Subject: Above-elbow arm for manual workers

We fit above-elbow amputees, and we need an arm for those who work with their hands. It is a right-side myoelectric arm with an electric split hook, worked from the wearer's biceps and triceps. We would build about 120 a year.

Fit: our reference limb is 83 mm wide and 80 mm deep at the armpit and ends 110 mm below it. To match the other arm, the elbow axis must lie 305 mm below the armpit. Elbow axis to the end of the hook may be 450 mm at most. The upper arm must pass through a sleeve 115 by 125 mm. The whole arm may weigh 2.6 kg.

Use: it lifts 2.5 kg in the hook. At rest it holds 230 N applied 305 mm from the elbow axis, or 170 N on one finger, either way up. The elbow folds to at least 130 degrees, comes within 10 degrees of straight, and takes no more than 2 s. The upper arm turns 70 degrees each way by hand and stays put under the 2.5 kg. The hook turns under power, tilts 25 degrees each way for dressing, opens 70 mm at its tips, shuts within 1 s and grips with 100 N at its far end.

It runs 8 hours on a charge, between -5 and 45 °C, in rain and sweat but not under water, and survives a fall from 1 m. Our 18 V medical adapter has a 5.5 x 2.1 mm plug. If the power fails, the wearer must be able to let go and to lower the arm with the other hand. The hook comes off without tools, and no cable may show.

We are a prosthetics workshop with a machine shop. We have no laminating room, and we can't keep moulds or dies for this number.

## Design

## What the loads come to at each joint

- **Elbow, at rest:** 230 N × 0.305 m = 70 N m. The forearm and hook weigh on it with about 2 N m more, so I design for 72 N m.
- **Elbow, lifting:** 2.5 kg × 9.81 × 0.399 m = 9.8 N m, plus 2, gives 11.8 N m.
- **Wrist tilt lock:** 170 N acts 154 mm beyond the tilt axis, which is 26 N m.
- **Upper-arm rotation:** with the upper arm level and the elbow bent, 2.5 kg × 9.81 × 0.434 m plus about 3 N m of own weight is 13.6 N m.

Holding asks six times the torque of lifting. The motor therefore lifts, and a mechanical brake holds.

## Folding the elbow without losing the forearm

| Choice | Taken | Alternative, and why it loses |
|---|---|---|
| Elbow axis | 35 mm forward of the socket's axis | On the socket's axis: at 130° the forearm meets the upper arm about 75 mm from the elbow, where the controller lies. Forward, they meet at about 40 mm, near the joint ring. |
| Elbow drive | Strain wave gear on the axis | Screw and crank: a 30 mm crank swinging 70° each way has 10 mm of lever left at the ends, so 72 N m puts 7,000 N in the screw. |
| Holding | No-back roller brake | Motor current: 72 N m driven back through 100:1 at 60 to 75 % is 0.43 to 0.54 N m, over twice the motor's 0.2. |
| Hook motor | Crosswise, with a belt | In line: 52 mm of motor and gearbox push the finger pivot out by about 20 mm and need bevel gears. |

## The elbow drum

A drum of 60 mm diameter turns with the forearm and holds motor, brake and gear. The motor gives 0.2 N m; × 100 × 0.7 = 14 N m, against 12 rated. At 80°/s it turns at 1,333 rpm, and 0.2 N m there is 28 W of its 35 W.

The gear is rated 31 N m, with 70 in repeated peaks and 143 in a shock. The held 72 N m is a load at rest, which I set against the 143. It is a compromise: this size keeps the elbow slim. It stays open, though, since 72 is over the 70 and the 143 is allowed only a limited number of times: the maker must say how often the gear may hold 72 N m, or it must be a size larger. Six M5 screws at 11 kN on a 19 mm circle hold the flexspline by friction: 6 × 11,000 × 0.0095 × 0.15 = 94 N m. Two dowels back them up.

The brake's ring sits in a tolerance ring that slips at 0.6 to 0.75 N m, which is 80 to 125 N m at the elbow. A steady overload then slips the brake before it reaches the gear's limit; a fall is still to be tested.

For lowering the arm without power, a pawl holds the brake's collar, and a sunk knob on the medial side withdraws it. The end stops are lugs that land flat on a block of the lateral side plate: 72 N m at 34 mm is 2,100 N on 14 mm², or 150 MPa.

## Upper-arm rotation and socket

The elbow's hub turns in a ring bonded into the socket frame. Eight disc-spring stacks press with 8 × 185 = 1,480 N on two phenolic washers. At mean radii of 29 and 26 mm and a friction of 0.25 that holds 20 N m, over the 13.6 needed. Six stacks would hold 15, with only a tenth in hand.

The socket is a frame with a separate inner socket, which seals on the limb. Without a laminating room both are printed, and paint makes the inner one airtight.

## Turning, tilting and unplugging the wrist

A 20 mm motor and a 59:1 reducer with its own no-back clutch give 0.02 × 59 × 0.6 = 0.7 N m at 216°/s. A slip ring carries the hook's four wires, so rotation is endless. A tolerance ring slips at 2.2 N m.

The hook tilts 30° each way and locks in three places by a hardened slider in two slotted sectors. The sectors' teeth stand on necks of 3.6 mm. On 3 mm I estimate 980 MPa at a tooth's root, in steel that yields at 1,400; a fifth more brings that to 980 / 1.2² = 680 MPa, still to be tested. The sectors have a radius of 15 mm for it, and the plug's flange is 7.5 mm thick, which leaves a floor of 1.2 mm behind them.

Pressing a sprung cross pin frees the hook, its plug and the tilting wrist together.

## The hook

Belt, gearbox, spur wheel and sector give 1.57 × 64 × 2.86 × 3.67, about 1,050 in all. The gearbox may give 1.3 N m: × 2.86 × 3.67, less a fifth for friction, is 11 N m at the finger. At the crown, 93 mm from the pivot, that is 118 N. For this the motor must give 1.3 / (64 × 1.57) = 13 mN m, plus the losses of belt and gearbox, at its 3 A; its data have yet to show that.

The fingers are 9 mm rod. Under 170 N, 74 mm from the socket's mouth, the bending stress is 176 MPa; titanium grade 2 yields at about 275. The pin's cross hole, 4.5 mm inside the mouth, isn't in this sum; it has to be worked out, with fatigue.

The gearbox's backstop keeps the grip without current. The gearbox itself stands on a lock wheel held by a sprung bolt. Lifting a thumb lever draws the bolt, and the finger swings free.

## Materials and processes at 120 a year

| Pieces | Material | Process, and what it asks |
|---|---|---|
| Socket frame, inner socket, covers, panels, shells, cradle, hatches, domes, small housings | PA12 | Nylon powder printing: free curves; inserts or tapping screws for threads |
| Side plates, top frame, wrist hub and plug, lug plate, hook disc, release lever | aluminium 7075 | Turned or milled: seats reachable in few set-ups |
| Drums, end cap, brackets, rings, motor mount, hook body, lid, anchor block | aluminium 6061 | Turned or milled; bearing seats masked when anodised; the turntable's ring is hard-anodised, since it runs on that face |
| Lock sectors, pivot bushes, slider, brake collar, pawl, drive dog, lock wheel, release bolt, pivot pin | stainless 420 | Turned, milled or laser-cut, then hardened; close running seats ground |
| Rotor shaft, unlock cam, latch pin, finger collars | stainless 303 | Turned |
| Pinion shaft, spur wheel, sector hub | 16MnCr5 | Hobbed, case-hardened, nickel-plated |
| Fingers | titanium grade 2 | Rod bent warm, flat and taper milled |
| Friction and thrust washers | phenolic laminate | Laser-cut |
| Dome gaskets, hub and valve seals, membrane at the elbow's crook, finger linings | foam, rubber, silicone | Laser-cut |
| Four coil springs | stainless 304 | Coiled |
| Three circuit boards | FR4 | Etched, soldered and varnished |

Motors, strain wave gear, gearboxes, brake, bearings, slip ring, electrodes, valve, cuff, battery and encoder are bought.

## Power and wiring

Three 18650 cells give 11.1 V × 3.5 Ah = 39 Wh. I allow 4 W on average, which is 32 Wh in 8 hours. The charging socket is in the forearm's lateral panel.

The two electrode leads have two loose turns each, so that the inner socket can be drawn out. One harness crosses the elbow as a spiral of one and a half turns round the axis. The hook's lead crosses the tilt axis in the 3.4 mm gap between the lock sectors; all others run inside. Two fences under the hook disc, one on each side of the lead, and two posts on the lug plate close that gap to the eye.

## Building and servicing it

1. Build the drum on its end cap, then add the side plates and the top frame.
2. Set the rotation friction on the bench, before the ring is bonded into the socket.
3. Fit the elbow shells, then slide on battery cradle, forearm shell, wrist and cover.
4. Slide the upper cover on the socket frame and bond the arm into it, then fit the inner socket with its electrodes, and the valve.
5. Plug in the hook.

A hatch on the volar side opens on the tuning socket and the controller's plugs, except the elbow motor's two. Changing the battery means taking off cover and shell, so it is a clinic job.

## Check against the brief

- **Limb, elbow position, charging plug:** met, as given: 83 × 80 mm inside and 110 deep, 305 mm, 5.5 × 2.1 mm.
- **Workshop:** met; no moulds, dies or lamination.
- **Elbow to hook end, 450 mm:** met, 408 mm.
- **Sleeve, 115 × 125 mm:** met, 104 × 113 mm over the valve.
- **Mass, 2.6 kg:** 2.3 kg by estimate; to be weighed.
- **Lift 2.5 kg:** not yet shown at the elbow: 11.8 of 12 N m rated leaves under 2 %, on an estimated own weight, so forearm and hook must be weighed first; the peak of 20 covers the start. Missed at the rotator with the wrist tilted 30°: it holds 2.5 kg there by less than a tenth (2.5 × 9.81 × 0.082 = 2.0 N m and the hook's own weight, against a slip at 2.2), which the hub's brake below must secure, and turns only about 0.8 kg at its rated torque. Since the tilt is for dressing, may the wearer straighten the wrist before turning more?
- **Hold 230 N, or 170 N on a finger:** met by calculation, except for how often the gear bears it and for the finger's cross hole, in the elbow's plane of flexion, with the wrist straight or tilted in line with the load, but the turntable rocks slightly. Its springs yield at 1,480 N × 0.033 m = 49 N m, and the full load puts about 80 N m on it, so they go flat on one side. Keeping it seated takes 80 / 0.033 = 2,400 N, which raises the friction to turn against by hand to 33 N m, or a wider ring; otherwise washers and clamp screws must be shown to bear the rocking. Missed with the wrist tilted and turned sideways to the load, or with the load on the moving finger while that is open: the rotator then slips at 2.2 N m. The wrist's hub needs a no-back brake of its own, beyond the slip clutch, for 170 N × 0.105 m = 18 N m at the open finger of a tilted hook, which is 82 mm off the axis one way and 65 the other; it adds length and mass, and as the lift has only 0.2 N m in hand, the elbow must then be rated nearer the motor's 14 N m. That counts on 70 % from the gear; at 60 % it is 12, so the gear's efficiency must be measured first. Gear, lock teeth and the moving finger's pivot to be tested.
- **Elbow travel and time:** met, 5 to 145° in 1.75 s plus a short run-up.
- **Upper-arm rotation:** travel met, 80° each way. Staying put under 2.5 kg is met by calculation: 1,480 × 0.055 × 0.25 = 20 N m against 13.6, so a friction of 0.17 is enough, where six spring stacks would need 0.22. To be tested; the arm is also harder to turn by hand than with six.
- **Hook:** met except for the grip; tilt 30°, 78 mm at the tips, shut in 0.85 s plus a short run-up. The grip, 118 N at the crown at peak torque, still hangs on the motor's data.
- **8 hours:** met on paper with new cells only, with 39 Wh, or 33 at -5 °C, where the cells give some 15 % less; to be tested, above all in the cold. Cells of 3 Ah in the same size would give only 28 Wh there. The 33 are only 3 % over the 32 needed, so the average of 4 W must be measured on a wearer at work. Cells aged to 80 % miss it, with 31 Wh, or 26 in the cold: the pack must grow, or the average prove to be 3.3 W or less.
- **-5 to 45 °C, rain, sweat, 1 m fall:** to be tested. Charging works only from 0 to 40 °C.
- **Power failure:** letting go is met, with 20 to 25 N on the thumb lever at full grip. The unlocked elbow still moves against the gear's drag; it doesn't swing freely. That drag must be measured to show that one hand can lower the arm.
- **Hook off without tools:** met.
- **No cable showing:** met. Between bare lock sectors the hook's lead could be glimpsed; the fences and posts there still overlap by 1 mm at the full tilt of 30°.

The model that follows doesn't have the hub's brake. Its type, its place and the length that it adds have to be worked out, and the elbow's rating settled with it; both hold up the release, as do the open points on gear and battery.

design.py (build123d, millimetres) builds the pieces and their assembly, and ends with product, the parts list, where each made piece names the folder of its shop programs. Its other words: bodies: what moves as one, the first standing still; joins: how the copies of a body hold; joints: a tree, each at 0 in the pose drawn; after: joints that move first; holds_by: the pair that keeps a setting, or hand, or load; stops: copies that meet at the end of a range; couples: gears, screws, belts and cables; followers: pushed along until they touch; springs: their two ends; cables: drawn only; order: each copy with the way it comes from, and how far; show: about six seconds of the product at work; stands: false if it is held, hung or bolted down; mounted: what a wall, door or bench holds; comes_out: pulls right out; bends: pressed aside as the other moves; carries: the load of its use; yearly: how many are made in a year; spec: the ratings, loads, sizes and flows of such a product; drives: what moves each axis; tools: tool points with their payload; unit: two parts of one bought reducer or screw. Part 1 of 5:

FILE: design.py
import functools
import math
from dataclasses import dataclass

from build123d import *
from build123d import SkipClean


# ======== Skeleton ========
ARM_Z = 52                      # socket axis above the floor
ELBOW_X, ELBOW_RISE = 37, 35    # elbow axis from the centre of the ring's distal face
FLEXION, LEAST_FLEXION, MOST_FLEXION = 140, 5, 145
AXIS_Z = 8                      # the elbow axis lies this far to the volar side of the forearm's centre line
TURNTABLE_TRAVEL = 80
WRIST_PIVOT, WRIST_TRAVEL = 244.5, 30       # along the forearm, from the elbow axis
HOOK_BASE, HOOK_TRAVEL = 259, 55            # distal face of the hook disc

UPPER = Pos(0, 0, ARM_Z)                                    # x distal, z anterior, -y lateral
TABLE = UPPER * Rot(0, 90, 0)                               # z along the socket, x posterior
AXLE = UPPER * Pos(ELBOW_X, 0, ELBOW_RISE) * Rot(-90, 0, 0)     # z along the elbow axis, y posterior
DRUM = AXLE * Rot(0, 0, -FLEXION)                           # the same, x along the forearm, y dorsal
FORE = DRUM * Rot(90, 0, 0) * Pos(0, 0, -AXIS_Z)            # x along the forearm, z volar
WRIST = FORE * Rot(0, 90, 0)                                # z along the forearm, x dorsal
PIVOT = FORE * Pos(WRIST_PIVOT, 0, 0) * Rot(0, 90, 0) * Rot(90, 0, 0)       # z along the flexion axis, lateral; x dorsal
HOOK = FORE * Pos(HOOK_BASE, 0, 0)                          # x along the fingers, z toward the large dome

# ======== Standard sizes ========
PITCH = {1.6: 0.35, 2: 0.4, 2.5: 0.45, 3: 0.5, 4: 0.7, 5: 0.8}
CLEARANCE = {1.6: 1.8, 2: 2.4, 2.5: 2.9, 3: 3.4, 4: 4.5, 5: 5.5}
CAP_HEAD = {1.6: 3, 2: 3.8, 2.5: 4.5, 3: 5.5, 4: 7, 5: 8.5}                 # ISO 4762
BUTTON_HEAD = {2.5: (4.7, 1.4), 3: (5.7, 1.65), 4: (7.6, 2.2)}              # ISO 7380
PAN_HEAD = {2.2: (4.2, 1.8), 2.9: (5.5, 2.4)}
SUNK_HEAD = 2.24                                                            # ISO 10642, times the diameter
BEARINGS = {"685": (5, 11, 5), "686": (6, 13, 5), "6803": (17, 26, 5), "6804": (20, 32, 7), "6806": (30, 42, 7)}
EDGE, PRESS, TIGHT = 0.3, 0.02, 0.01        # lead-in chamfer; what a seat is under its dowel or bush; what a journal is over its bearing's bore
SLIDE = 0.01                                # only one ring of a bearing is pressed: the other has so much play
BOND_PLAY = 0.4                             # on a diameter that is bonded into a printed piece
GROMMET, GROMMET_WALL = 3, 0.5              # bore for the hook's lead
UP, DOWN = (0, 0, 1), (0, 0, -1)


@dataclass(frozen=True)
class Holes:
    """Like holes. kind: drill, flat (flat bottom), tap, ream or bore; seat: (diameter, depth) of a counterbore; sink: diameter of a countersink."""
    name: str
    kind: str
    d: float
    points: tuple
    way: tuple
    depth: float
    through: bool = False
    seat: tuple = None
    sink: float = None
    pitch: float = 0

    @property
    def lead(self):
        return self.pitch or PITCH[self.d]

    @property
    def mouth(self):
        """Diameter of the countersink; fitted holes have a lead-in unless sink is 0."""
        return self.sink if self.sink is not None else (self.d + 2 * EDGE) * (self.kind in ("ream", "bore"))

    @property
    def drilled(self):
        """Depth of a blind hole's full pilot diameter."""
        return self.depth + {"tap": 2 * self.lead if self.kind == "tap" else 0, "ream": 0.6}.get(self.kind, 0)


def polar(r, angle, centre=(0, 0)):
    return centre[0] + r * math.cos(math.radians(angle)), centre[1] + r * math.sin(math.radians(angle))


def ring(r, count, first=0):
    return tuple(polar(r, first + 360 * k / count) for k in range(count))


def level(points, z):
    return tuple((x, y, z) for x, y in points)


def corners(profile):
    """A turned profile of (diameter, z) or (diameter, z, chamfer), as points (radius, z)."""
    points, out = [Vector(p[0] / 2, p[1]) for p in profile], []
    for k, p in enumerate(profile):
        steps = [(points[j % len(points)] - points[k]).normalized() * p[2] for j in (k - 1, k + 1)] if len(p) > 2 else [Vector()]
        out += [((points[k] + step).X, (points[k] + step).Y) for step in steps]
    return out


def half_section(profile):
    """The sketch that is revolved about z."""
    return Plane.XZ * Face(Wire.make_polygon(corners(profile)))


def hole_tool(holes):
    """What one of the holes takes away, entering at the origin along +z."""
    d, depth, mouth, above = holes.d, holes.depth, holes.mouth, -0.5
    if holes.seat:
        profile = [(holes.seat[0], above), (holes.seat[0], holes.seat[1]), (d, holes.seat[1])]
    else:
        profile = [(mouth, above), (mouth, 0), (d, (mouth - d) / 2)] if mouth else [(d, above)]
    if holes.through or holes.kind in ("flat", "bore"):
        profile += [(d, depth + 0.5 * holes.through), (0, depth + 0.5 * holes.through)]
    elif holes.kind == "drill":
        profile += [(d, depth), (0, depth + 0.18 * d)]
    else:
        core = d - (holes.lead if holes.kind == "tap" else 0.2)
        profile += [(d, depth), (core, depth), (core, holes.drilled), (0, holes.drilled + 0.18 * core)]
    return Solid.revolve(half_section([(0, above), *profile]), 360, Axis.Z)


def cut_holes(*groups):
    """Drills the part that is being built."""
    for holes in groups:
        tool = hole_tool(holes)
        add([tool.moved(Plane(point, z_dir=holes.way).location) for point in holes.points], mode=Mode.SUBTRACT)


def rod(d, start, end, at=(0, 0), plane=Plane.XY):
    return Solid.make_cylinder(d / 2, end - start, Plane(plane.from_local_coords((*at, start)), x_dir=plane.x_dir, z_dir=plane.z_dir))


def block(x0, x1, y0, y1, z0, z1):
    return Solid.make_box(x1 - x0, y1 - y0, z1 - z0, Plane((x0, y0, z0)))


def rounded(points):
    """A sketch from corners (x, y) or (x, y, radius)."""
    with BuildSketch() as sketch:
        with BuildLine():
            Polyline(*(p[:2] for p in points), close=True)
        make_face()
        for x, y, r in (p for p in points if len(p) > 2):
            fillet(sketch.vertices().sort_by_distance((x, y))[0], r)
    return sketch.sketch


def mirrored(half):
    return [*half, *((p[0], -p[1], *p[2:]) for p in half[::-1])]


def prism(sketch, start, end, plane=Plane.XY):
    """A sketch laid on a plane and drawn from start to end along its normal."""
    return Solid.extrude(plane.offset(start) * sketch.face(), plane.z_dir * (end - start))


def turned(profile, *holes):
    with BuildPart() as part:
        revolve(half_section(profile), Axis.Z)
        cut_holes(*holes)
    return part.part


def sleeve(bore, d, start, end, *edge):
    return turned([(bore, start, *edge), (d, start, *edge), (d, end, *edge), (bore, end, *edge)])


def coil_spring(sizes, fitted):
    """sizes: outside diameter, wire, coils and free length."""
    outside, wire, *_ = sizes
    return sleeve(outside - 2 * wire, outside, 0, fitted)


def gear_outline(module, teeth, shift, backlash, first=0, count=None):
    """Involute teeth of 20 degrees, tooth 0 on +x; with count, a sector of so many teeth."""
    pressure, pitch_r = math.radians(20), module * teeth / 2
    base, tip, root = pitch_r * math.cos(pressure), pitch_r + module * (1 + shift), pitch_r - module * (1.25 - shift)

    def half_tooth(r):
        a = math.acos(min(base / r, 1))
        return math.degrees((math.pi / 2 + 2 * shift * math.tan(pressure) - backlash / module) / teeth + math.tan(pressure) - pressure - math.tan(a) + a)

    low = max(base, root)
    radii = [low + (tip - low) * k / 4 for k in range(5)]
    step, flanks = 360 / teeth, [[polar(r, side * half_tooth(r)) for r in radii] for side in (-1, 1)]
    with BuildLine(mode=Mode.PRIVATE) as tooth:
        for side, flank in zip((-1, 1), flanks):
            Spline(*flank)
            if low > root:
                Line(polar(root, side * half_tooth(low)), flank[0])
        ThreePointArc(flanks[0][-1], (tip, 0), flanks[1][-1])
        ThreePointArc(polar(root, half_tooth(low)), polar(root, step / 2), polar(root, step - half_tooth(low)))
    last = first + (count or teeth)
    with BuildSketch() as sketch:
        with BuildLine():
            add([edge.rotate(Axis.Z, k * step) for k in range(first, last) for edge in tooth.edges()])
            if count:
                Polyline(polar(root, last * step - half_tooth(low)), (0, 0), polar(root, first * step - half_tooth(low)))
        make_face()
    return sketch.sketch


# ======== Skin ========
# Rows of (x, half width, lowest z, highest z, fullness, height of the widest line)
UPPER_ROWS = ((-312, 50, -37, 61, 2, 8), (-250, 50, -38, 61, 2, 8), (-205, 50, -43, 61, 2, 8), (-150, 50, -52, 61, 2, 8),
              (-100, 48, -51, 57, 2, 7), (-55, 43, -44, 48, 2, 4), (-7, 36, -36, 36, 2, 0))
SOCKET_ROWS = ((-312, 47, -33, 58, 2, 8), (-150, 47, -33, 58, 2, 8), (-100, 45, -33, 54, 2, 7), (-55, 40, -33, 45, 2, 4), (-7, 33, -33, 33, 2, 0))
LINER_ROWS = ((-312, 44, -30, 55, 2, 8), (-266, 44, -30, 55, 2, 8), (-230, 40, -21, 45, 2, 10), (-192, 36, -16, 40, 2, 12), (-168, 28, -10, 34, 2, 12))
FORE_ROWS = ((-20, 46, -42, 39, 2.8, 0), (40, 43, -41, 38, 2.8, 0), (80, 39, -37, 37, 2.4, 0), (130, 34, -32, 34, 2.2, 0),
             (180, 30, -29, 30, 2, 0), (224, 28, -28, 28, 2, 0))
COVER_WALL, COVER_GAP, SOCKET_WALL, LINER_WALL, LINER_GAP, SHELL_WALL = 2.7, 0.3, 3, 2, 0.3, 2.4
PANEL_WALL, PANEL_SUNK, PANEL_GAP, PANEL_LEDGE = 1.4, 0.2, 0.2, 3.5
UPPER_END, FORE_END, SHELL_END = -7.5, 222, 219
COVER_LUGS = (23, 27.5, 4, 220.8, FORE_END)                             # two lugs over the wrist ring's rim, under the latch pin's path: from and to radius, width, from and to x
WEAVE_SLOT, WEAVE_PITCH, WEAVE_MARGIN = (2, 4.2), (5, 7.4), 0.9         # along and round the limb; the weave is a lattice of slots
# Outlines on the upper arm, from the side (x, z) or, for the shoulder panels, from above (x, y)
SHOULDER_PANEL = ((-270, 0), (-264, 14), (-254, 26), (-246, 29), (-239, 26), (-238, 14), (-238, 0))
REAR_SHOULDER_PANEL = ((-260, 0), (-259, 18), (-256, 33), (-246, 40), (-237, 39), (-233, 30), (-232, 14), (-232, 0))
BICEPS_PANEL = ((-216, 70), (-216, 59), (-213, 51), (-207, 44), (-197, 39), (-176, 35), (-153, 33), (-129, 32), (-104, 32), (-85, 34), (-69, 38), (-58, 43), (-52, 52), (-51, 70))
TRICEPS_PANEL = ((-213, -60), (-212, -40), (-208, -26), (-199, -14), (-187, -9), (-166, -7), (-129, -9), (-98, -13), (-79, -18), (-66, -25), (-59, -38), (-58, -60))
SLOT_WINDOW = ((-167, 23), (-129, 22), (-99, 23), (-76, 27), (-60, 32), (-47, 35), (-40, 32), (-37, 22), (-38, 7), (-41, -7), (-48, -14), (-58, -13), (-73, -7), (-99, 1), (-129, 4), (-167, 7))
COVER_NOTCH = ((-289, 58), (-281, 53), (-267, 44), (-252, 35), (-241, 29), (-237, 21), (-240, 13), (-248, 7), (-262, 1), (-276, -3), (-287, -4))
COVER_BRIM = ((-287, -4), (-283, -16), (-275, -30), (-262, -45))
MEDIAL_BRIM = ((-312, -45), (-288, -12), (-270, 12), (-262.5, 35), (-261.5, 60))       # from above
# The inner socket's edge, every 20 degrees from the top toward the lateral side. A soft cuff covers it: its bulb, 7 thick, bears on shoulder and armpit, and its lip seals on the skin.
BRIM = (-280, -290, -294, -295.5, -292.5, -288, -284, -281, -278.5, -276, -271.5, -268, -266.5, -266, -266, -266.5, -268, -272)
CUFF_BULB, CUFF_GAP = ((-0.8, 0.75), 3.5), 0.3                          # centre and radius; places are distal of the edge, and inward from the frame's inside
CUFF_FOOT, CUFF_LIP = (3.2, -2.2), (12, 3)                              # where it ends outside and inside
# Outlines on the forearm, seen from PANEL_VIEW degrees dorsal of the side (x, across)
PANEL_VIEW = 25
DISTAL_PANEL = ((195, 10), (198, 3), (196, -6), (190, -12), (179, -15), (162, -16), (140, -19), (120, -24), (109, -24), (107, -19), (115, -10), (126, 4), (133, 16), (139, 20), (147, 21), (166, 18), (185, 14))
PROXIMAL_PANEL = ((115, 27), (119, 20), (116, 10), (107, -2), (94, -16), (79, -26), (59, -29), (43, -25), (32, -16), (27, -4), (25, 8), (30, 19), (41, 28), (53, 33), (67, 35), (86, 35), (103, 32))
VOLAR_WINDOW = ((208, 0), (207, 12), (201, 22), (184, 24), (156, 25), (135, 23), (114, 21), (88, 17), (74, 10), (71, 0))
FORE_MOUTH = ((23, -46), (14.5, -38), (4.5, -30), (-5.5, -23), (-12.5, -16), (-15, -8), (-13, 1), (-5, 8), (8, 14), (27, 21), (42, 27), (55, 33), (66, 42))
SHELL_MOUTH, CROOK_SLOPE = ((29, -46), (27, -20), (36, 22)), 27
MEMBRANE = ((4.5, 32), (12, 27.5), (21, 18), (26, 0))                   # along the crook and across it


def row_at(rows, x):
    """The section at x, on a curve through the rows that never overshoots them."""
    k = max(i for i in range(len(rows) - 1) if i == 0 or rows[i][0] <= x)
    rates = [[(v - u) / (b[0] - a[0]) for u, v in zip(a, b)] for a, b in zip(rows, rows[1:])]
    slopes = [rates[0], *([2 * p * q / (p + q) if p * q > 0 else 0 for p, q in zip(a, b)] for a, b in zip(rates, rates[1:])), rates[-1]]
    h = rows[k + 1][0] - rows[k][0]
    t = (x - rows[k][0]) / h
    return [(1 + 2 * t) * (1 - t) ** 2 * a + t * (1 - t) ** 2 * h * p + t * t * (3 - 2 * t) * b + t * t * (t - 1) * h * q
            for a, b, p, q in zip(rows[k], rows[k + 1], slopes[k], slopes[k + 1])]


def skin_point(rows, x, angle, inset=0.0):
    """The point of the skin at x, angle degrees from the top toward the lateral side."""
    _, half, low, high, n, mid = row_at(rows, x)
    up, out = math.cos(math.radians(angle)), math.sin(math.radians(angle))
    tall = (high - mid if up > 0 else mid - low) - inset
    r = (abs(out) ** n + abs(up) ** n) ** (-1 / n)
    return Vector(x, -(half - inset) * r * out, mid + tall * r * up)


def skin_plane(rows, x, angle, inset=0.0):
    """The plane that touches the skin there, its normal outward and its x along the limb."""
    along = skin_point(rows, x + 0.5, angle, inset) - skin_point(rows, x - 0.5, angle, inset)
    around = skin_point(rows, x, angle + 0.5, inset) - skin_point(rows, x, angle - 0.5, inset)
    normal = around.cross(along)
    return Plane(skin_point(rows, x, angle, inset), x_dir=along, z_dir=normal)


def skin_section(rows, x, inset):
    points = [skin_point(rows, x, angle, inset) for angle in range(0, 360, 20)]
    return Face(Wire([Edge.make_spline(points, periodic=True, parameters=list(range(len(points) + 1)))]))


@functools.cache
def skin(rows, inset=0.0, past=0.0, sections=12):
    """The smooth solid through the rows, inset all round, and running past both ends."""
    first, last = rows[0][0] - past, rows[-1][0] + past
    with BuildPart() as solid:
        loft([skin_section(rows, first + (last - first) * k / (sections - 1), inset) for k in range(sections)])
    return solid.part


def outline(points, shut=True, inset=0.0):
    """A sketch inside a spline: a closed one, or an open one shut by a straight line."""
    with BuildSketch() as sketch:
        with BuildLine():
            Spline(*points, periodic=shut)
            if not shut:
                Line(points[-1], points[0])
        make_face()
        if inset:
            offset(amount=-inset, kind=Kind.INTERSECTION)
    return sketch.sketch


def beyond(x, *splines):
    """A sketch of all that lies between a run of splines and the line at x."""
    first, last = splines[0][0], splines[-1][-1]
    with BuildSketch() as sketch:
        with BuildLine():
            for points in splines:
                Spline(*points)
            Polyline(last, (x, last[1]), (x, first[1]), first)
        make_face()
    return sketch.sketch


def both_sides(half):
    return half[1:] + tuple((x, -y) for x, y in half[-2::-1])


FORE_VIEW = Plane.XZ.rotated((PANEL_VIEW, 0, 0))
# name: rows, outline, whether it is closed, its plane, reach along the normal, middle and half span of the weave in degrees
PANELS = {"shoulder": (UPPER_ROWS, both_sides(SHOULDER_PANEL), True, Plane.XY, (30, 80), 0, 50),
          "rear shoulder": (UPPER_ROWS, both_sides(REAR_SHOULDER_PANEL), True, Plane.XY, (-80, -5), 180, 60),
          "biceps": (UPPER_ROWS, BICEPS_PANEL, False, Plane.XZ, (-60, 60), 0, 70),
          "triceps": (UPPER_ROWS, TRICEPS_PANEL, False, Plane.XZ, (-60, 60), 180, 80),
          "distal": (FORE_ROWS, DISTAL_PANEL, True, FORE_VIEW, (12, 60), 115, 60),
          "proximal": (FORE_ROWS, PROXIMAL_PANEL, True, FORE_VIEW, (12, 60), 110, 70)}

VALVE_X, VALVE_ANGLE, VALVE_D, VALVE_THREAD = -191, 80, 26, 16
VALVE = Plane(skin_point(UPPER_ROWS, VALVE_X, VALVE_ANGLE), x_dir=(1, 0, 0), z_dir=(0, *polar(1, 90 + VALVE_ANGLE)))
VALVE_SEAT, VALVE_PAD, VALVE_BOSS, VALVE_SEAL, VALVE_NUT = -5, -8.2, -10.2, 1, 3        # three depths under the cover's skin, and the thickness of seal and nut
VALVE_GRIP = VALVE_BOSS - 0.8 * VALVE_SEAL                                              # the nut squeezes the seal by a fifth, against the inner socket and the valve's plain shank
LINER_RIBS = (-186, -166, 3)                                                            # from, to, thickness
ELECTRODE = (27, 18, 9.5)
ELECTRODES = [skin_plane(LINER_ROWS, -215, angle, LINER_WALL + 0.5) for angle in (0, 180)]      # over biceps and triceps
JACK, JACK_PAD, JACK_THREAD = skin_plane(FORE_ROWS, 128, 120), 11, 8
JACK_SEAT, JACK_BUSH = 0, (10, -9.4, -3.4)                                  # the socket sits on the panel, and is screwed into a bush that lies under the cover
LINER_SCREWS = [skin_plane(SOCKET_ROWS, -178, angle) for angle in (263, 286)]       # they carry the arm on the inner socket, so that the valve bears no load
LINER_BOSS, LINER_INSERT = -SOCKET_WALL - 0.5, 6
# A hatch in the cover's medial window opens on the electrodes' plugs
PLUG_HATCH = ((-103, 12), (-98, 19.5), (-76, 24), (-58, 29.5), (-46, 29.5), (-41.5, 19), (-43, 0), (-49, -9.5), (-60, -9), (-75, -3.5), (-97, 4.5))
PLUG_HATCH_SCREWS = [skin_plane(SOCKET_ROWS, x, angle) for x, angle in ((-96, 276), (-49, 300))]
PLUG_HATCH_PAD, HATCH_LEDGE = (7, 2.5), 2.5                             # diameter and depth of the pads under its screws
UPPER_SCREWS = [skin_plane(UPPER_ROWS, x, angle) for x, angle in ((-29, 270), (-222, 245))]        # medial side
FORE_SCREWS = [skin_plane(FORE_ROWS, 147, 180)]
COVER_SCREW_SEAT, SCREW_BOSS = -1.3, 8


def knob_plane(side=1):
    """Square to the axis of the elbow's unlock knob, on the medial side or mirrored."""
    return Plane((CAM_AT[0], 0, AXIS_Z - CAM_AT[1]), x_dir=(1, 0, 0), z_dir=(0, side, 0))


def panel_prism(name, inset=0.0):
    _, points, shut, plane, reach, *_ = PANELS[name]
    return prism(outline(points, shut, inset), *reach, plane)


def weave(name):
    """Staggered slots, each square to the skin, that fill a panel."""
    rows, points, shut, plane, _, middle, span = PANELS[name]
    runs = [edge.positions([k / 80 for k in range(81)]) for edge in outline(points, shut, PANEL_GAP + WEAVE_MARGIN).edges()]
    rim = [pair for run in runs for pair in zip(run, run[1:])]
    rim = [(a.X, a.Y, b.X, b.Y) for a, b in rim]

    def inside(point):
        x, y, _ = plane.to_local_coords(point)
        return sum((ay > y) != (by > y) and x < ax + (y - ay) * (bx - ax) / (by - ay) for ax, ay, bx, by in rim) % 2

    xs = [p[0] for p in points]
    centre = (min(xs) + max(xs)) / 2
    step = WEAVE_PITCH[1] / (skin_point(rows, centre, middle + 0.5) - skin_point(rows, centre, middle - 0.5)).length
    long, wide = WEAVE_SLOT[0] / 2, WEAVE_SLOT[1] / 2
    slots = []
    for column, x in enumerate(range(min(xs) + 3, max(xs), WEAVE_PITCH[0])):
        for k in range(-round(span / step), round(span / step) + 1):
            at = skin_plane(rows, x, middle + (k + column % 2 / 2) * step)
            for low, high in ((-wide, wide), (-wide, 0), (0, wide)):        # half slots along the rim
                tips = [at.from_local_coords((u, v, w)) for u in (-long, long) for v in (low, high) for w in (0, -1.8)]
                if all(map(inside, tips)):
                    slots.append(block(-long, long, low, high, -2.6, 0.6).moved(at.location))
                    break
    return slots


def woven(name, slots, halved=False):
    rows = PANELS[name][0]
    with BuildPart() as panel:
        add(panel_prism(name, PANEL_GAP))
        if halved:
            split(bisect_by=Plane.XZ)
        add(skin(rows, PANEL_SUNK), mode=Mode.INTERSECT)
        add(skin(rows, PANEL_SUNK + PANEL_WALL), mode=Mode.SUBTRACT)
        with SkipClean():
            add(slots, mode=Mode.SUBTRACT)
    return panel.part


def mirrored_panel(name):
    half = woven(name, [slot for slot in weave(name) if slot.position.Y < 0.1], halved=True)
    with BuildPart() as panel, SkipClean():
        add(half.fuse(half.mirror(Plane.XZ), glue=True))
    return panel.part


@functools.cache
def forearm_panel(name):
    """The panel that stays whole round its port, and the slots that its fellow on the other side has there."""
    port, d = {"distal": (JACK, JACK_PAD), "proximal": (knob_plane(-1), KNOB_WELL)}[name]
    slots = weave(name)
    near = [slot for slot in slots if math.hypot(*tuple(port.to_local_coords(slot.position))[:2]) < d / 2 + 3]
    return woven(name, [slot for slot in slots if slot not in near]), near


def plain_forearm_panel(name):
    blank, slots = forearm_panel(name)
    with BuildPart() as panel, SkipClean():
        add(blank)
        add(slots, mode=Mode.SUBTRACT)
    return panel.part


def make_shoulder_panel():
    return woven("shoulder", weave("shoulder"))


def make_rear_shoulder_panel():
    return woven("rear shoulder", weave("rear shoulder"))


def make_biceps_panel():
    return mirrored_panel("biceps")


def make_triceps_panel():
    return mirrored_panel("triceps")


def make_distal_panel():
    blank, _ = forearm_panel("distal")
    with BuildPart() as panel, SkipClean():
        add(blank)
        add(rod(JACK_PAD, 0.2 - COVER_WALL, JACK_SEAT, plane=JACK))
        add(rod(JACK_THREAD + 0.4, -4, 2, plane=JACK), mode=Mode.SUBTRACT)
    return panel.part


def make_proximal_panel():
    return plain_forearm_panel("proximal")


def make_medial_distal_panel():
    return plain_forearm_panel("distal").mirror(Plane.XZ)


def make_medial_proximal_panel():
    blank, _ = forearm_panel("proximal")
    with BuildPart() as panel, SkipClean():
        add(blank.mirror(Plane.XZ))
        add(rod(KNOB_WELL, 30, 50, plane=knob_plane()), mode=Mode.SUBTRACT)
    return panel.part


def recess(name):
    """The room of a panel, and the opening inside its ledge."""
    return [panel_prism(name).cut(skin(PANELS[name][0], PANEL_SUNK + PANEL_WALL)), panel_prism(name, PANEL_LEDGE)]


def screw_seats(planes):
    return [turned([(0, 2), (4.8, 2), (4.8, COVER_SCREW_SEAT), (2.5, COVER_SCREW_SEAT), (2.5, -4), (0, -4)]).moved(at.location) for at in planes]


def make_upper_arm_cover():
    seats = screw_seats(UPPER_SCREWS)
    with BuildPart() as cover:
        add(skin(UPPER_ROWS))
        add(skin(UPPER_ROWS, COVER_WALL, 1), mode=Mode.SUBTRACT)
        add(block(UPPER_END, 10, -60, 60, -60, 70), mode=Mode.SUBTRACT)
        add(prism(beyond(-330, ((-287, 70), COVER_NOTCH[0]), COVER_NOTCH, COVER_BRIM), -60, 60, Plane.XZ), mode=Mode.SUBTRACT)
        add(prism(beyond(-330, MEDIAL_BRIM), -70, 70), mode=Mode.SUBTRACT)
        add(prism(outline(SLOT_WINDOW, False), -60, 60, Plane.XZ), mode=Mode.SUBTRACT)
        for name in ("shoulder", "rear shoulder", "biceps", "triceps"):
            for tool in recess(name):
                add(tool, mode=Mode.SUBTRACT)
        add([rod(VALVE_D + 0.6, -8, 3, plane=VALVE), *seats], mode=Mode.SUBTRACT)
        add([rod(8.4, -1, 8, plane=at) for at in LINER_SCREWS], mode=Mode.SUBTRACT)
    return cover.part


def make_forearm_cover():
    tools = [tool for name in ("distal", "proximal") for tool in recess(name)]
    seats = screw_seats(FORE_SCREWS)
    with BuildPart() as cover:
        add(skin(FORE_ROWS))
        add(skin(FORE_ROWS, COVER_WALL, 1), mode=Mode.SUBTRACT)
        add(block(FORE_END, 240, -60, 60, -60, 60), mode=Mode.SUBTRACT)
        inner, outer, width, start, end = COVER_LUGS
        with BuildSketch(Plane.YZ.offset(start)):
            with PolarLocations((inner + outer) / 2, 2, 90):
                RectangleRounded(outer - inner, width, 1)
        extrude(amount=end - start)
        add(prism(beyond(-40, FORE_MOUTH), -60, 60, Plane.XZ), mode=Mode.SUBTRACT)
        add(prism(outline(both_sides(VOLAR_WINDOW)), 5, 60), mode=Mode.SUBTRACT)
        for tool in tools:
            add([tool, tool.mirror(Plane.XZ)], mode=Mode.SUBTRACT)
        add([rod(JACK_PAD + 0.6, -6, 2, plane=JACK), rod(KNOB_WELL, 30, 50, plane=knob_plane()), *seats], mode=Mode.SUBTRACT)
    return cover.part


def along_brim(*runs):
    """The ring that a section makes on its way round the brim. The section is given as smooth runs of points."""
    def loop(past, inset):
        points = [skin_point(LINER_ROWS, x + past, 360 * k / len(BRIM), inset) for k, x in enumerate(BRIM)]
        return Wire([Edge.make_spline(points, periodic=True, parameters=list(range(len(points) + 1)))])

    return Solid(Shell([face for run in runs for face in Shell.make_loft([loop(*p) for p in run]).faces()])).fix()


def brim_tool(past):
    """What lies beyond the brim."""
    section = ((-55, -6), (past, -6), (past, 6), (-55, 6))
    return along_brim(*zip(section, section[1:] + section[:1]))


def make_brim_cuff():
    (centre, radius), outside, inside = CUFF_BULB, LINER_GAP - 0.05, LINER_GAP + LINER_WALL + 0.05
    bulb = [polar(radius, angle, centre) for angle in range(84, 277, 32)]
    legs = (bulb[-1], CUFF_FOOT, (CUFF_FOOT[0], outside), (0, outside), (0, inside), (CUFF_LIP[0], inside), CUFF_LIP, bulb[0])
    with BuildPart() as cuff:
        add(along_brim(bulb, *zip(legs, legs[1:])))
    return cuff.part


def plug_hatch_prism(inset=0.0):
    return prism(outline(PLUG_HATCH, True, inset), -60, -15, Plane.XZ)


def hatch_room(shape, under, screws, pad):
    """The rebate for a hatch, the opening inside its ledge, and the seats of its pads."""
    bosses = [rod(10, -SCREW_BOSS, 1, plane=at) for at in screws]
    return [shape().cut(under), shape(HATCH_LEDGE).cut(*bosses), *(rod(pad[0] + 0.6, -pad[1], 2, plane=at) for at in screws)]


def hatch_lid(shape, outside, under, screws, pad):
    seats = screw_seats(screws)
    with BuildPart() as hatch:
        add(shape(0.3))
        add(outside, mode=Mode.INTERSECT)
        add(under, mode=Mode.SUBTRACT)
        add([rod(pad[0], -pad[1], -0.7, plane=at) for at in screws])
        add(seats, mode=Mode.SUBTRACT)
    return hatch.part


def make_plug_hatch():
    return hatch_lid(plug_hatch_prism, skin(SOCKET_ROWS), skin(SOCKET_ROWS, PANEL_WALL, 1), PLUG_HATCH_SCREWS, PLUG_HATCH_PAD)


def make_socket_frame():
    brim, hatch = brim_tool(CUFF_FOOT[0] + CUFF_GAP), hatch_room(plug_hatch_prism, skin(SOCKET_ROWS, PANEL_WALL, 1), PLUG_HATCH_SCREWS, PLUG_HATCH_PAD)
    key = RING_KEY[0] / 2 - BOND_PLAY / 2
    with BuildPart() as socket:
        add(skin(SOCKET_ROWS))
        with BuildPart(mode=Mode.SUBTRACT):
            add(skin(SOCKET_ROWS, SOCKET_WALL, 1))
            add([rod(80, RING_TOP - 3, 0, plane=Plane.YZ), rod(VALVE_D + 6, VALVE_PAD, 0, plane=VALVE), *(rod(6.5, -SCREW_BOSS, 0, plane=at) for at in UPPER_SCREWS)], mode=Mode.SUBTRACT)
            add([*(rod(10, LINER_BOSS, 0, plane=at) for at in LINER_SCREWS), *(rod(10, -SCREW_BOSS, 0, plane=at) for at in PLUG_HATCH_SCREWS)], mode=Mode.SUBTRACT)
        add([rod(RING_D + BOND_PLAY, RING_TOP - 0.2, 0, plane=Plane.YZ), rod(RING_BORE + 1, RING_TOP - 4, 0, plane=Plane.YZ), rod(80, RING_FLANGE, 0, plane=Plane.YZ)], mode=Mode.SUBTRACT)
        add(block(RING_TOP - 1, RING_TOP + RING_KEY[1] - 0.3, -key, key, -RING_D / 2 - 1, -RING_BORE / 2 - 0.6))
        for tool in (brim, *hatch):
            add(tool, mode=Mode.SUBTRACT)
        add([rod(VALVE_D + 0.6, VALVE_SEAT, 0, plane=VALVE), rod(VALVE_THREAD + 1.6, -12, 0, plane=VALVE)], mode=Mode.SUBTRACT)
        add([*(rod(1.75, -9, 0, plane=at) for at in UPPER_SCREWS + PLUG_HATCH_SCREWS), *(rod(4.2, -5, 1, plane=at) for at in LINER_SCREWS)], mode=Mode.SUBTRACT)
    return socket.part


def liner_body(inset, past):
    """The limb's shape, closed by a dome."""
    end, half, low, high, n, mid = LINER_ROWS[-1]
    first = LINER_ROWS[0][0] - past
    tip = ((end + 7, 22, -5, 29, n, mid), (end + 11.5, 14, 1, 23, n, mid), (end + 13, 7, 6.5, 17.5, n, mid))
    with BuildPart() as body:
        loft([skin_section(LINER_ROWS, first + (end - first) * k / 11, inset) for k in range(12)] +
             [skin_section((row, (row[0] + 1, *row[1:])), row[0], inset * (3 - k) / 4).moved(Pos(-inset * (k + 2) / 4, 0)) for k, row in enumerate(tip)])
    return body.part


def electrode_room(grow, start, end):
    long, wide = ELECTRODE[0] / 2 + grow, ELECTRODE[1] / 2 + grow
    return prism(rounded([(x * long, y * wide, 3 + grow) for x, y in ((-1, -1), (1, -1), (1, 1), (-1, 1))]), start, end)


def make_inner_socket():
    """Four ribs seat its end in the frame, and two screws hold it."""
    brim, (first, last, thick) = brim_tool(0.05), LINER_RIBS
    boss = turned([(0, -24), (10, -24), (10, LINER_BOSS, 0.6), (0, LINER_BOSS)])
    with BuildPart() as liner:
        add([Pos(0, 0, LINER_ROWS[-1][-1]) * Rot(angle, 0, 0) * block(first, last, -60, 60, -thick / 2, thick / 2) for angle in (-45, 45)])
        add(skin(SOCKET_ROWS, SOCKET_WALL + LINER_GAP), mode=Mode.INTERSECT)
        add(liner_body(LINER_GAP, 0))
        add([rod(VALVE_D + 2, -20, VALVE_PAD, plane=VALVE), *(electrode_room(1.8, -1, 5).moved(at.location) for at in ELECTRODES)])
        add([boss.moved(at.location) for at in LINER_SCREWS])
        add(liner_body(LINER_WALL + LINER_GAP, 1), mode=Mode.SUBTRACT)
        add([rod(5, LINER_BOSS - LINER_INSERT, 0, plane=at) for at in LINER_SCREWS], mode=Mode.SUBTRACT)
        add(brim, mode=Mode.SUBTRACT)
        add([rod(24, -24, VALVE_BOSS, plane=VALVE), rod(VALVE_THREAD + 0.4, -24, 0, plane=VALVE)], mode=Mode.SUBTRACT)
        add([electrode_room(BOND_PLAY / 2, -5, 8).moved(at.location) for at in ELECTRODES], mode=Mode.SUBTRACT)
    return liner.part


def make_valve():
    """Suction valve with its release button and three spanner holes; solid, without its passage and flap."""
    with BuildPart() as valve:
        revolve(half_section([(0, -14.5), (VALVE_THREAD, -14.5), (VALVE_THREAD, VALVE_SEAT), (VALVE_D, VALVE_SEAT), (VALVE_D, 0.6, 0.8), (12, 1.2), (12, 2.8, 0.5),
                              (7, 2.8), (7, 2), (6, 2), (6, 4.2, 0.8), (0, 4.2)]), Axis.Z)
        with Locations(*level(ring(11, 3, 60), 1)):
            Cylinder(1.1, 4, mode=Mode.SUBTRACT)
    return valve.part


def make_valve_nut():
    with BuildPart() as nut:
        revolve(half_section([(VALVE_THREAD, 0), (22, 0, 0.6), (22, VALVE_NUT), (VALVE_THREAD, VALVE_NUT)]), Axis.Z)
        with Locations(*level(ring(11, 2), 0)):
            Box(3, 2, 2.4, mode=Mode.SUBTRACT)
    return nut.part


def make_valve_seal():
    return sleeve(VALVE_THREAD - 0.2, 22, 0, VALVE_SEAL)


def make_electrode():
    with BuildPart() as electrode:
        add(electrode_room(0, 0.4, ELECTRODE[2] - 0.4))
        with GridLocations(9, 0, 3, 1):
            Box(5, 12, 0.8, align=(Align.CENTER, Align.CENTER, Align.MIN))
    return electrode.part


RIM_D, RIM_T, HUB_D, HUB_TOP, CUP_D, CUP_FLOOR = 70, 7, 48, -13.7, 36, -4           # standard 70 mm elbow connection
RING_D, RING_BORE, RING_FLANGE, RING_SEAT, RING_TOP = 60, 56, -13.5, -13.5, -28
RING_GROOVES, RING_GROOVE, HUB_PLAY = (-19, -24.5), (58.6, 2), 0.1
# The lamination ring's flange turns between two friction washers. Eight stacks of disc springs press the clamp ring on with 1480 N, which holds 20 N m.
# Each stack lies in a seat, on a shoulder screw that is drawn tight and so sets it. The turntable is finished on the bench, and only then bonded into the socket.
CLAMP_T, CLAMP_R, CLAMP_BORE, CLAMP_D, THRUST_T = 5, 21, 32, RING_BORE - 0.4, 1
DISC_STACK, RING_KEY = (4.2, 8, 2.8), (6, 3)                    # six discs in series, 3.6 high when free and 2.4 when flat; width and depth of the notch that clocks the ring
SHOULDER, SHOULDER_HEAD, SHOULDER_THREAD = (4, 6), (7, 3), (3, 7)       # ISO 7379: diameter and length of each
CLAMP_FACE = RING_SEAT - THRUST_T
STOP_R, STOP_D, STOP_DEPTH = 29.5, 4, 3.5
PLATE_IN, PLATE_OUT = 25, 31                                    # side plates, from the middle plane
PLATE_MID = (PLATE_IN + PLATE_OUT) / 2
FOOT_SCREWS, FOOT_DOWEL, FOOT_SEAT = (-3, 11), 4, 4.2           # heights on the foot
INPUT_BOARD_D, INPUT_BOARD_HOLES, SPACER, BOARD_T = 35, ring(14.8, 2, 0), 2, 1.6
INPUT_BOARD_Z = CUP_FLOOR - SPACER
INPUT_PLUGS = {"biceps": (0, 6, 1), "triceps": (0, -6, 1), "button": (-3.5, 4.5, -1), "encoder": (-3.5, -4.5, -1), "harness": (4.5, 0, -1)}      # x, y, side of the board
CLAMP_SCREWS, CLAMP_DOWELS = ring(CLAMP_R, 8, 22.5), ring(CLAMP_R, 2, 45)
CAP_D, CAP_T, CAP_WALL, CAP_RISE, CAP_FLANGE = CLAMP_BORE - 0.6, 2, 1.4, 4.8, (37, 1.2)      # the clamp ring passes over the cap, whose flange lies in a step of the hub
CAP_PORTS, PORT_D, PORT_L = ((-7, -6), (-7, 6)), 7, 5           # the electrodes' sockets, and how far they stand out

TOP_FRAME = [(24, 0, EDGE), (RIM_D, 0, 0.5), (RIM_D, -RIM_T, 0.5), (HUB_D - HUB_PLAY, -RIM_T), (HUB_D - HUB_PLAY, HUB_TOP, 0.5),
             (CAP_FLANGE[0] + 0.2, HUB_TOP, EDGE), (CAP_FLANGE[0] + 0.2, HUB_TOP + CAP_FLANGE[1]), (CUP_D, HUB_TOP + CAP_FLANGE[1]), (CUP_D, CUP_FLOOR), (24, CUP_FLOOR, EDGE)]
FOOT_POINTS = tuple((-z, side * PLATE_MID) for z in FOOT_SCREWS for side in (-1, 1))
FOOT_DOWELS = tuple((-FOOT_DOWEL, side * PLATE_MID) for side in (-1, 1))
TOP_FRAME_HOLES = (Holes("foot screws", "drill", CLEARANCE[4], level(FOOT_POINTS, -RIM_T), UP, RIM_T, True, seat=(7.5, FOOT_SEAT)),
                   Holes("dowels", "ream", 3 - PRESS, level(FOOT_DOWELS, -RIM_T), UP, RIM_T, True),
                   Holes("stop pin", "ream", STOP_D - PRESS, ((STOP_R, 0, -RIM_T),), UP, RIM_T, True),
                   Holes("clamp screws", "tap", 3, level(CLAMP_SCREWS, HUB_TOP), UP, 8),
                   Holes("board screws", "tap", 2, level(INPUT_BOARD_HOLES, CUP_FLOOR), UP, -CUP_FLOOR, True),
                   Holes("clamp dowels", "ream", 3 - PRESS, level(CLAMP_DOWELS, HUB_TOP), UP, 5.5))
LAMINATION_RING = [(HUB_D, UPPER_END, 0.5), (66, UPPER_END, EDGE), (66, RING_FLANGE, EDGE), (RING_D, RING_FLANGE),
                   *(p for z in RING_GROOVES for p in ((RING_D, z + RING_GROOVE[1]), (RING_GROOVE[0], z + RING_GROOVE[1]), (RING_GROOVE[0], z), (RING_D, z))),
                   (RING_D, RING_TOP, 0.5), (RING_BORE, RING_TOP, 0.5), (RING_BORE, RING_SEAT), (HUB_D, RING_SEAT, EDGE)]
CLAMP_RING = [(CLAMP_BORE, CLAMP_FACE, EDGE), (CLAMP_D, CLAMP_FACE), (CLAMP_D, CLAMP_FACE - CLAMP_T, EDGE), (CLAMP_BORE, CLAMP_FACE - CLAMP_T, EDGE)]
STACK_SEAT = HUB_TOP - SHOULDER[1] + DISC_STACK[2]
CLAMP_RING_HOLES = (Holes("clamp screws", "drill", SHOULDER[0] + 0.3, level(CLAMP_SCREWS, CLAMP_FACE - CLAMP_T), UP, CLAMP_T, True, seat=(DISC_STACK[1] + 0.3, STACK_SEAT - CLAMP_FACE + CLAMP_T)),
                    Holes("dowels", "ream", 3.05, level(CLAMP_DOWELS, CLAMP_FACE), DOWN, CLAMP_T, True))


def make_top_frame():
    return turned(TOP_FRAME, *TOP_FRAME_HOLES)


def make_lamination_ring():
    with BuildPart() as part:
        revolve(half_section(LAMINATION_RING), Axis.Z)
        with BuildSketch(Plane.XY.offset(UPPER_END)):
            with BuildLine(mode=Mode.PRIVATE) as track:
                CenterArc((0, 0), STOP_R, -TURNTABLE_TRAVEL + 0.3, 2 * TURNTABLE_TRAVEL - 0.6)
            SlotArc(track.edge(), STOP_D + 0.3)
        extrude(amount=-STOP_DEPTH, mode=Mode.SUBTRACT)
        add(block(0, RING_D, -RING_KEY[0] / 2, RING_KEY[0] / 2, RING_TOP, RING_TOP + RING_KEY[1]), mode=Mode.SUBTRACT)
    return part.part


def make_thrust_washer():
    return sleeve(HUB_D + 0.4, CLAMP_D, 0, THRUST_T)


def make_clamp_ring():
    return turned(CLAMP_RING, *CLAMP_RING_HOLES)


def make_friction_washer():
    with BuildPart() as washer:
        with BuildSketch():
            Circle(33)
            Circle(HUB_D / 2 + 0.3, mode=Mode.SUBTRACT)
            with Locations((STOP_R, 0)):
                Circle(STOP_D / 2 + 0.15, mode=Mode.SUBTRACT)
        extrude(amount=-RIM_T - UPPER_END)
    return washer.part


def make_board_cap():
    """Shuts the input board in, and carries the electrodes' sockets."""
    inside, foot = CAP_D - 2 * CAP_WALL, CAP_RISE + CAP_FLANGE[1]
    with BuildPart() as cap:
        revolve(half_section([(0, -CAP_T), (CAP_D, -CAP_T, 1), (CAP_D, CAP_RISE), (CAP_FLANGE[0], CAP_RISE), (CAP_FLANGE[0], foot), (inside, foot), (inside, 0), (0, 0)]), Axis.Z)
        with BuildSketch():
            with Locations(*CAP_PORTS):
                Circle((PORT_D + BOND_PLAY) / 2)
        extrude(amount=-CAP_T, mode=Mode.SUBTRACT)
    return cap.part


def make_clamp_screw():
    """Its shoulder ends at z = 0."""
    (d, length), (head, high), (thread_d, thread_l) = SHOULDER, SHOULDER_HEAD, SHOULDER_THREAD
    return screw([(thread_d, 0), (d, 0), (d, length), (head, length), (head, length + high, EDGE)], thread_d, thread_l, 2)


def make_electrode_socket():
    return turned([(0, 0), (PORT_D, 0, EDGE), (PORT_D, -CAP_T), (PORT_D + 2, -CAP_T), (PORT_D + 2, -CAP_T - PORT_L, 0.5), (PORT_D - 1.5, -CAP_T - PORT_L), (PORT_D - 1.5, -CAP_T), (0, -CAP_T)])


def make_input_board():
    with BuildPart() as board:
        with BuildSketch():
            Circle(INPUT_BOARD_D / 2)
            with Locations(*INPUT_BOARD_HOLES):
                Circle(1.1, mode=Mode.SUBTRACT)
        extrude(amount=BOARD_T)
    return board.part


# ======== Elbow drum (z along the elbow axis, lateral side negative) ========
# High-torque cup-type strain wave gear of size 17 (CSG-17-100): 60 across, 48 pilot, 54 bolt circle, 20 from the spline to the cup's face, six M5 on a circle of 19.
# It is rated 31 N m, with 70 in repeated peaks and 143 in a shock.
DRUM_D, DRUM_BORE, DRUM_SPIGOT, BOLT_R = 60, 48, 46, 27
BRACKET_T, LATERAL_BRACKET, MEDIAL_BRACKET = 4, -24.5, 20.5     # each bracket's lateral face
SPLINE_A, SPLINE_B, SPLINE_PILOT = -3.5, 3, 2.5
FLEX_FACE, FLEX_D, FLEX_BORE, FLEX_R, FLEX_BOSS = SPLINE_A - 20, 43, 10, 9.5, (27.2, 6)
STATOR_A, STATOR_B, WINDING, MOTOR_END, CLUTCH_D, CLUTCH_A, CLUTCH_B = 3.7, 15.7, (45, 2), 17.5, 32, 16.5, 22.5     # the winding's ends: diameter and length
CLUTCH_DOGS, LOST_MOTION = 16, 4                                # the motor's two dogs begin here, and turn so far each way to free the rollers before they drive the cam
SHAFT_D, SHAFT_FLAT, SHAFT_A, SHAFT_B = 8, 3.4, FLEX_FACE, 24   # shoulders of the rotor shaft
SHAFT_COLLAR, WAVE_A = 10, SPLINE_A - 8                         # the wave generator lies between the shaft's collar and a spacer
ROTOR_SEATS, ROTOR_JOURNALS = (11 - TIGHT, 13 + SLIDE), (5 - SLIDE, 6 + TIGHT / 2)      # for the lateral 685 and the medial 686 bearing
TRUNNION_D, TRUNNION_A, TRUNNION_B = 29.98, FLEX_FACE - 6, FLEX_FACE + 1                # the 6806 bearing is bonded on it
WEB_IN, WEB_OUT = {-1: TRUNNION_A - 0.5, 1: 28}, {-1: -34.5, 1: 34}                     # each side plate is cranked outward round the drum
NECK_END, FLEX_SEAT, SENSOR_LEAD = WEB_IN[1] + 5, (8.7, 4), 150
LEAD_ANGLE, LEAD_WAY, LEAD_ROOT = -15, (6, 3.8), 20.5           # the motor's leads leave its winding's end through a channel, half in the drum and half in the cap
GEAR_BOLTS, CAP_BOLTS, FLEX_BOLTS, FLEX_DOWELS = ring(BOLT_R, 8), ring(BOLT_R, 4, 22.5), ring(FLEX_R, 6), ring(10.75, 2, 30)
ELBOW_RATIO = 100
GEAR_FACE, CAP_FACE = LATERAL_BRACKET + BRACKET_T, MEDIAL_BRACKET + BRACKET_T
# The harness lies in a cassette as a spiral of one and a half turns, tight at full flexion and against the wall when the arm is straight.
# Its inner end is bedded in silicone in a groove of the side plate, and the cassette clamps its outer end.
HARNESS_D, HARNESS_R, CASSETTE_R, HARNESS_GROOVE = 2, 11.2, 21.5, ((-20.5, 28), (4, 15.5), 2.6, 2.3)     # groove: from, to, width, depth
HARNESS_NOTCH = ((-29, 29.5), (-21, 29.5), 3.4)                                                        # its way through the plate's foot
HARNESS_Z, HARNESS_EXIT, CASSETTE_BOLTS, CASSETTE_SEAT = CAP_FACE + HARNESS_D / 2, (19.5, 45), ((32.5, 2), (25.5, -5)), 1.2
# Overload: the no-back brake's ring stands in a collar on a greased tolerance ring. Each set is run in and picked on a torque gauge to slip at 0.6 to 0.75 N m.
# With the gear driven back at 75 to 60 % that is 80 to 125 N m at the elbow: over the 72 that it holds, under the gear's 143 and the brake's 1 N m.
BRAKE_COLLAR, BRAKE_SLIPPER = 38, (33, 5)                       # the tolerance ring's outside and length
NOTCHES, NOTCH_W, NOTCH_FLOOR, NOTCH_ROOT, NOTCH_END = 12, 4.3, 17.4, 0.55, 20
# The collar turns in grease between the cap's floor and a light spiral retaining ring for a 38 bore (VHM-38), which keeps it off the winding and in line with the pawl
COLLAR_FACE, RETAINER, RETAINER_GROOVE = MOTOR_END, (2.24, 0.53), (39.07, 0.66)         # the ring's wall and thickness; its groove's diameter and width
RETAINER_A = COLLAR_FACE - 0.7
RETAINER_B = RETAINER_A + RETAINER_GROOVE[1]
# Unlock: a square pawl holds the collar, and no load can lift it. A crank pin on the sunk knob runs idle for 85 degrees, frees the collar at 150, and rests past centre
# on the side of the pawl's window; an O-ring brakes it. The forearm is then moved by hand.
UNLOCK_ANGLE, CAM_R, CAM_D, CAM_JOURNAL, CAM_SHOULDER, CAM_END = 35, 41, 6.5, 5, MEDIAL_BRACKET - 0.1, 35

CRANK_D, CRANK_THROW, PAST_CENTRE, CAM_RING, CAM_GROOVE = 3, 1.5, 15, (3, 1), (3.3, 21.8, 23.2)
UNLOCK_TURN, CRANK_AT, CRANK_SWEEP = 180 + 2 * PAST_CENTRE, polar(CRANK_THROW, 180 + PAST_CENTRE), CRANK_THROW + CRANK_D / 2
PAWL_T, PAWL_W, PAWL_Z, PAWL_FRAME, PAWL_PLAY, PAWL_LIFT = 2, 4, MOTOR_END + 0.05, 1.8, 0.2, 2
PAWL_END, CRANK_END = CAM_R + CAM_D / 2 + 0.15, PAWL_Z + PAWL_T + 0.05
PAWL_SPRING, PAWL_SPRING_L, PAWL_SPRING_Z, HOUSING_BOLTS = (5, 0.6, 9, 17), 12, MOTOR_END + 0.4, ((40, 8), (46, 8))
KNOB_D, KNOB_NECK, KNOB_A, KNOB_B, KNOB_SOCKET, KNOB_SEAT = 16, 8, 35.5, 36.8, 4, 38.5
KNOB_RIB, KNOB_WELL = (3, 41.5), 22                             # width and top of its rib, which stays under the cover's skin; the well for two finger tips
CAM_AT, UNLOCK = polar(CAM_R, UNLOCK_ANGLE), Rot(0, 0, UNLOCK_ANGLE)

GEAR_DRUM = [(42 + SLIDE, TRUNNION_A, EDGE), (DRUM_SPIGOT - 0.03, TRUNNION_A, 0.5), (DRUM_SPIGOT - 0.03, GEAR_FACE), (DRUM_D, GEAR_FACE, EDGE), (DRUM_D, SPLINE_A, EDGE),
             (DRUM_BORE, SPLINE_A, EDGE), (DRUM_BORE, GEAR_FACE + 2.5), (FLEX_D + 1, GEAR_FACE + 2.5), (FLEX_D + 1, TRUNNION_B + 1), (39, TRUNNION_B + 1), (39, TRUNNION_B), (42 + SLIDE, TRUNNION_B)]
GEAR_DRUM_HOLES = (Holes("gear screws", "drill", CLEARANCE[3], level(GEAR_BOLTS, SPLINE_A), DOWN, SPLINE_A - GEAR_FACE, True),)
STACK_A, STACK_B = STATOR_A + WINDING[1], STATOR_B - WINDING[1]
MOTOR_DRUM = [(DRUM_BORE, SPLINE_B, EDGE), (DRUM_D, SPLINE_B, EDGE), (DRUM_D, MOTOR_END, EDGE), (DRUM_BORE, MOTOR_END, 0.5), (DRUM_BORE, STACK_A), (46, STACK_A),
              (46, STACK_A - 1), (DRUM_BORE, STACK_A - 1)]
MOTOR_DRUM_HOLES = (Holes("gear screws", "tap", 3, level(GEAR_BOLTS, SPLINE_B), UP, 8.5),
                    Holes("end cap screws", "tap", 3, level(CAP_BOLTS, MOTOR_END), DOWN, 6.5))
END_CAP = [(BRAKE_COLLAR, MOTOR_END - 1.5, EDGE), (DRUM_BORE - 0.03, MOTOR_END - 1.5, EDGE), (DRUM_BORE - 0.03, MOTOR_END), (DRUM_D, MOTOR_END, EDGE), (DRUM_D, MEDIAL_BRACKET, EDGE),
           (DRUM_SPIGOT - 0.03, MEDIAL_BRACKET), (DRUM_SPIGOT - 0.03, CAP_FACE, 0.5), (19.6, CAP_FACE), (19.6, WEB_IN[1]), (17 + TIGHT, WEB_IN[1]), (17 + TIGHT, NECK_END, 0.5),
           (6.05, NECK_END), (6.05, NECK_END - 2), (0, NECK_END - 2), (0, SHAFT_B + 5.8), (10.5, SHAFT_B + 5.8), (10.5, SHAFT_B + 5.2), (ROTOR_SEATS[1], SHAFT_B + 5.2), (ROTOR_SEATS[1], CLUTCH_B, EDGE),
           (BRAKE_COLLAR, CLUTCH_B), (BRAKE_COLLAR, RETAINER_B), (RETAINER_GROOVE[0], RETAINER_B), (RETAINER_GROOVE[0], RETAINER_A), (BRAKE_COLLAR, RETAINER_A)]
END_CAP_HOLES = (Holes("end cap screws", "drill", CLEARANCE[3], level(CAP_BOLTS, MOTOR_END), UP, MEDIAL_BRACKET - MOTOR_END, True),)
FLEXSPLINE_HOLES = (Holes("bolts", "tap", 5, level(FLEX_BOLTS, FLEX_FACE), UP, FLEX_BOSS[1], True), Holes("dowels", "ream", 3 + PRESS, level(FLEX_DOWELS, FLEX_FACE), UP, FLEX_BOSS[1], True))
ROTOR_SHAFT = [(0, SHAFT_A - 5), (ROTOR_JOURNALS[0], SHAFT_A - 5, EDGE), (ROTOR_JOURNALS[0], WAVE_A + 0.1), (SHAFT_D, WAVE_A + 0.1, 0.2), (SHAFT_D, SPLINE_B), (SHAFT_COLLAR, SPLINE_B),
               (SHAFT_COLLAR, STATOR_A + 1.4), (SHAFT_D, STATOR_A + 1.4), (SHAFT_D, SHAFT_B, 0.2), (ROTOR_JOURNALS[1], SHAFT_B), (ROTOR_JOURNALS[1], SHAFT_B + 5, EDGE), (0, SHAFT_B + 5)]
SHAFT_FLATS = ((WAVE_A, SPLINE_B), (CLUTCH_DOGS, SHAFT_B + 1))
WAVE_SPACER = [(5.05, SHAFT_A), (6.9, SHAFT_A), (6.9, WAVE_A - 1), (FLEX_BORE - 0.2, WAVE_A - 1), (FLEX_BORE - 0.2, WAVE_A, 0.2), (5.05, WAVE_A)]
COLLAR_BLANK = [(BRAKE_SLIPPER[0], COLLAR_FACE, EDGE), (BRAKE_COLLAR - 0.1, COLLAR_FACE, EDGE), (BRAKE_COLLAR - 0.1, CLUTCH_B, EDGE), (BRAKE_SLIPPER[0], CLUTCH_B, EDGE)]
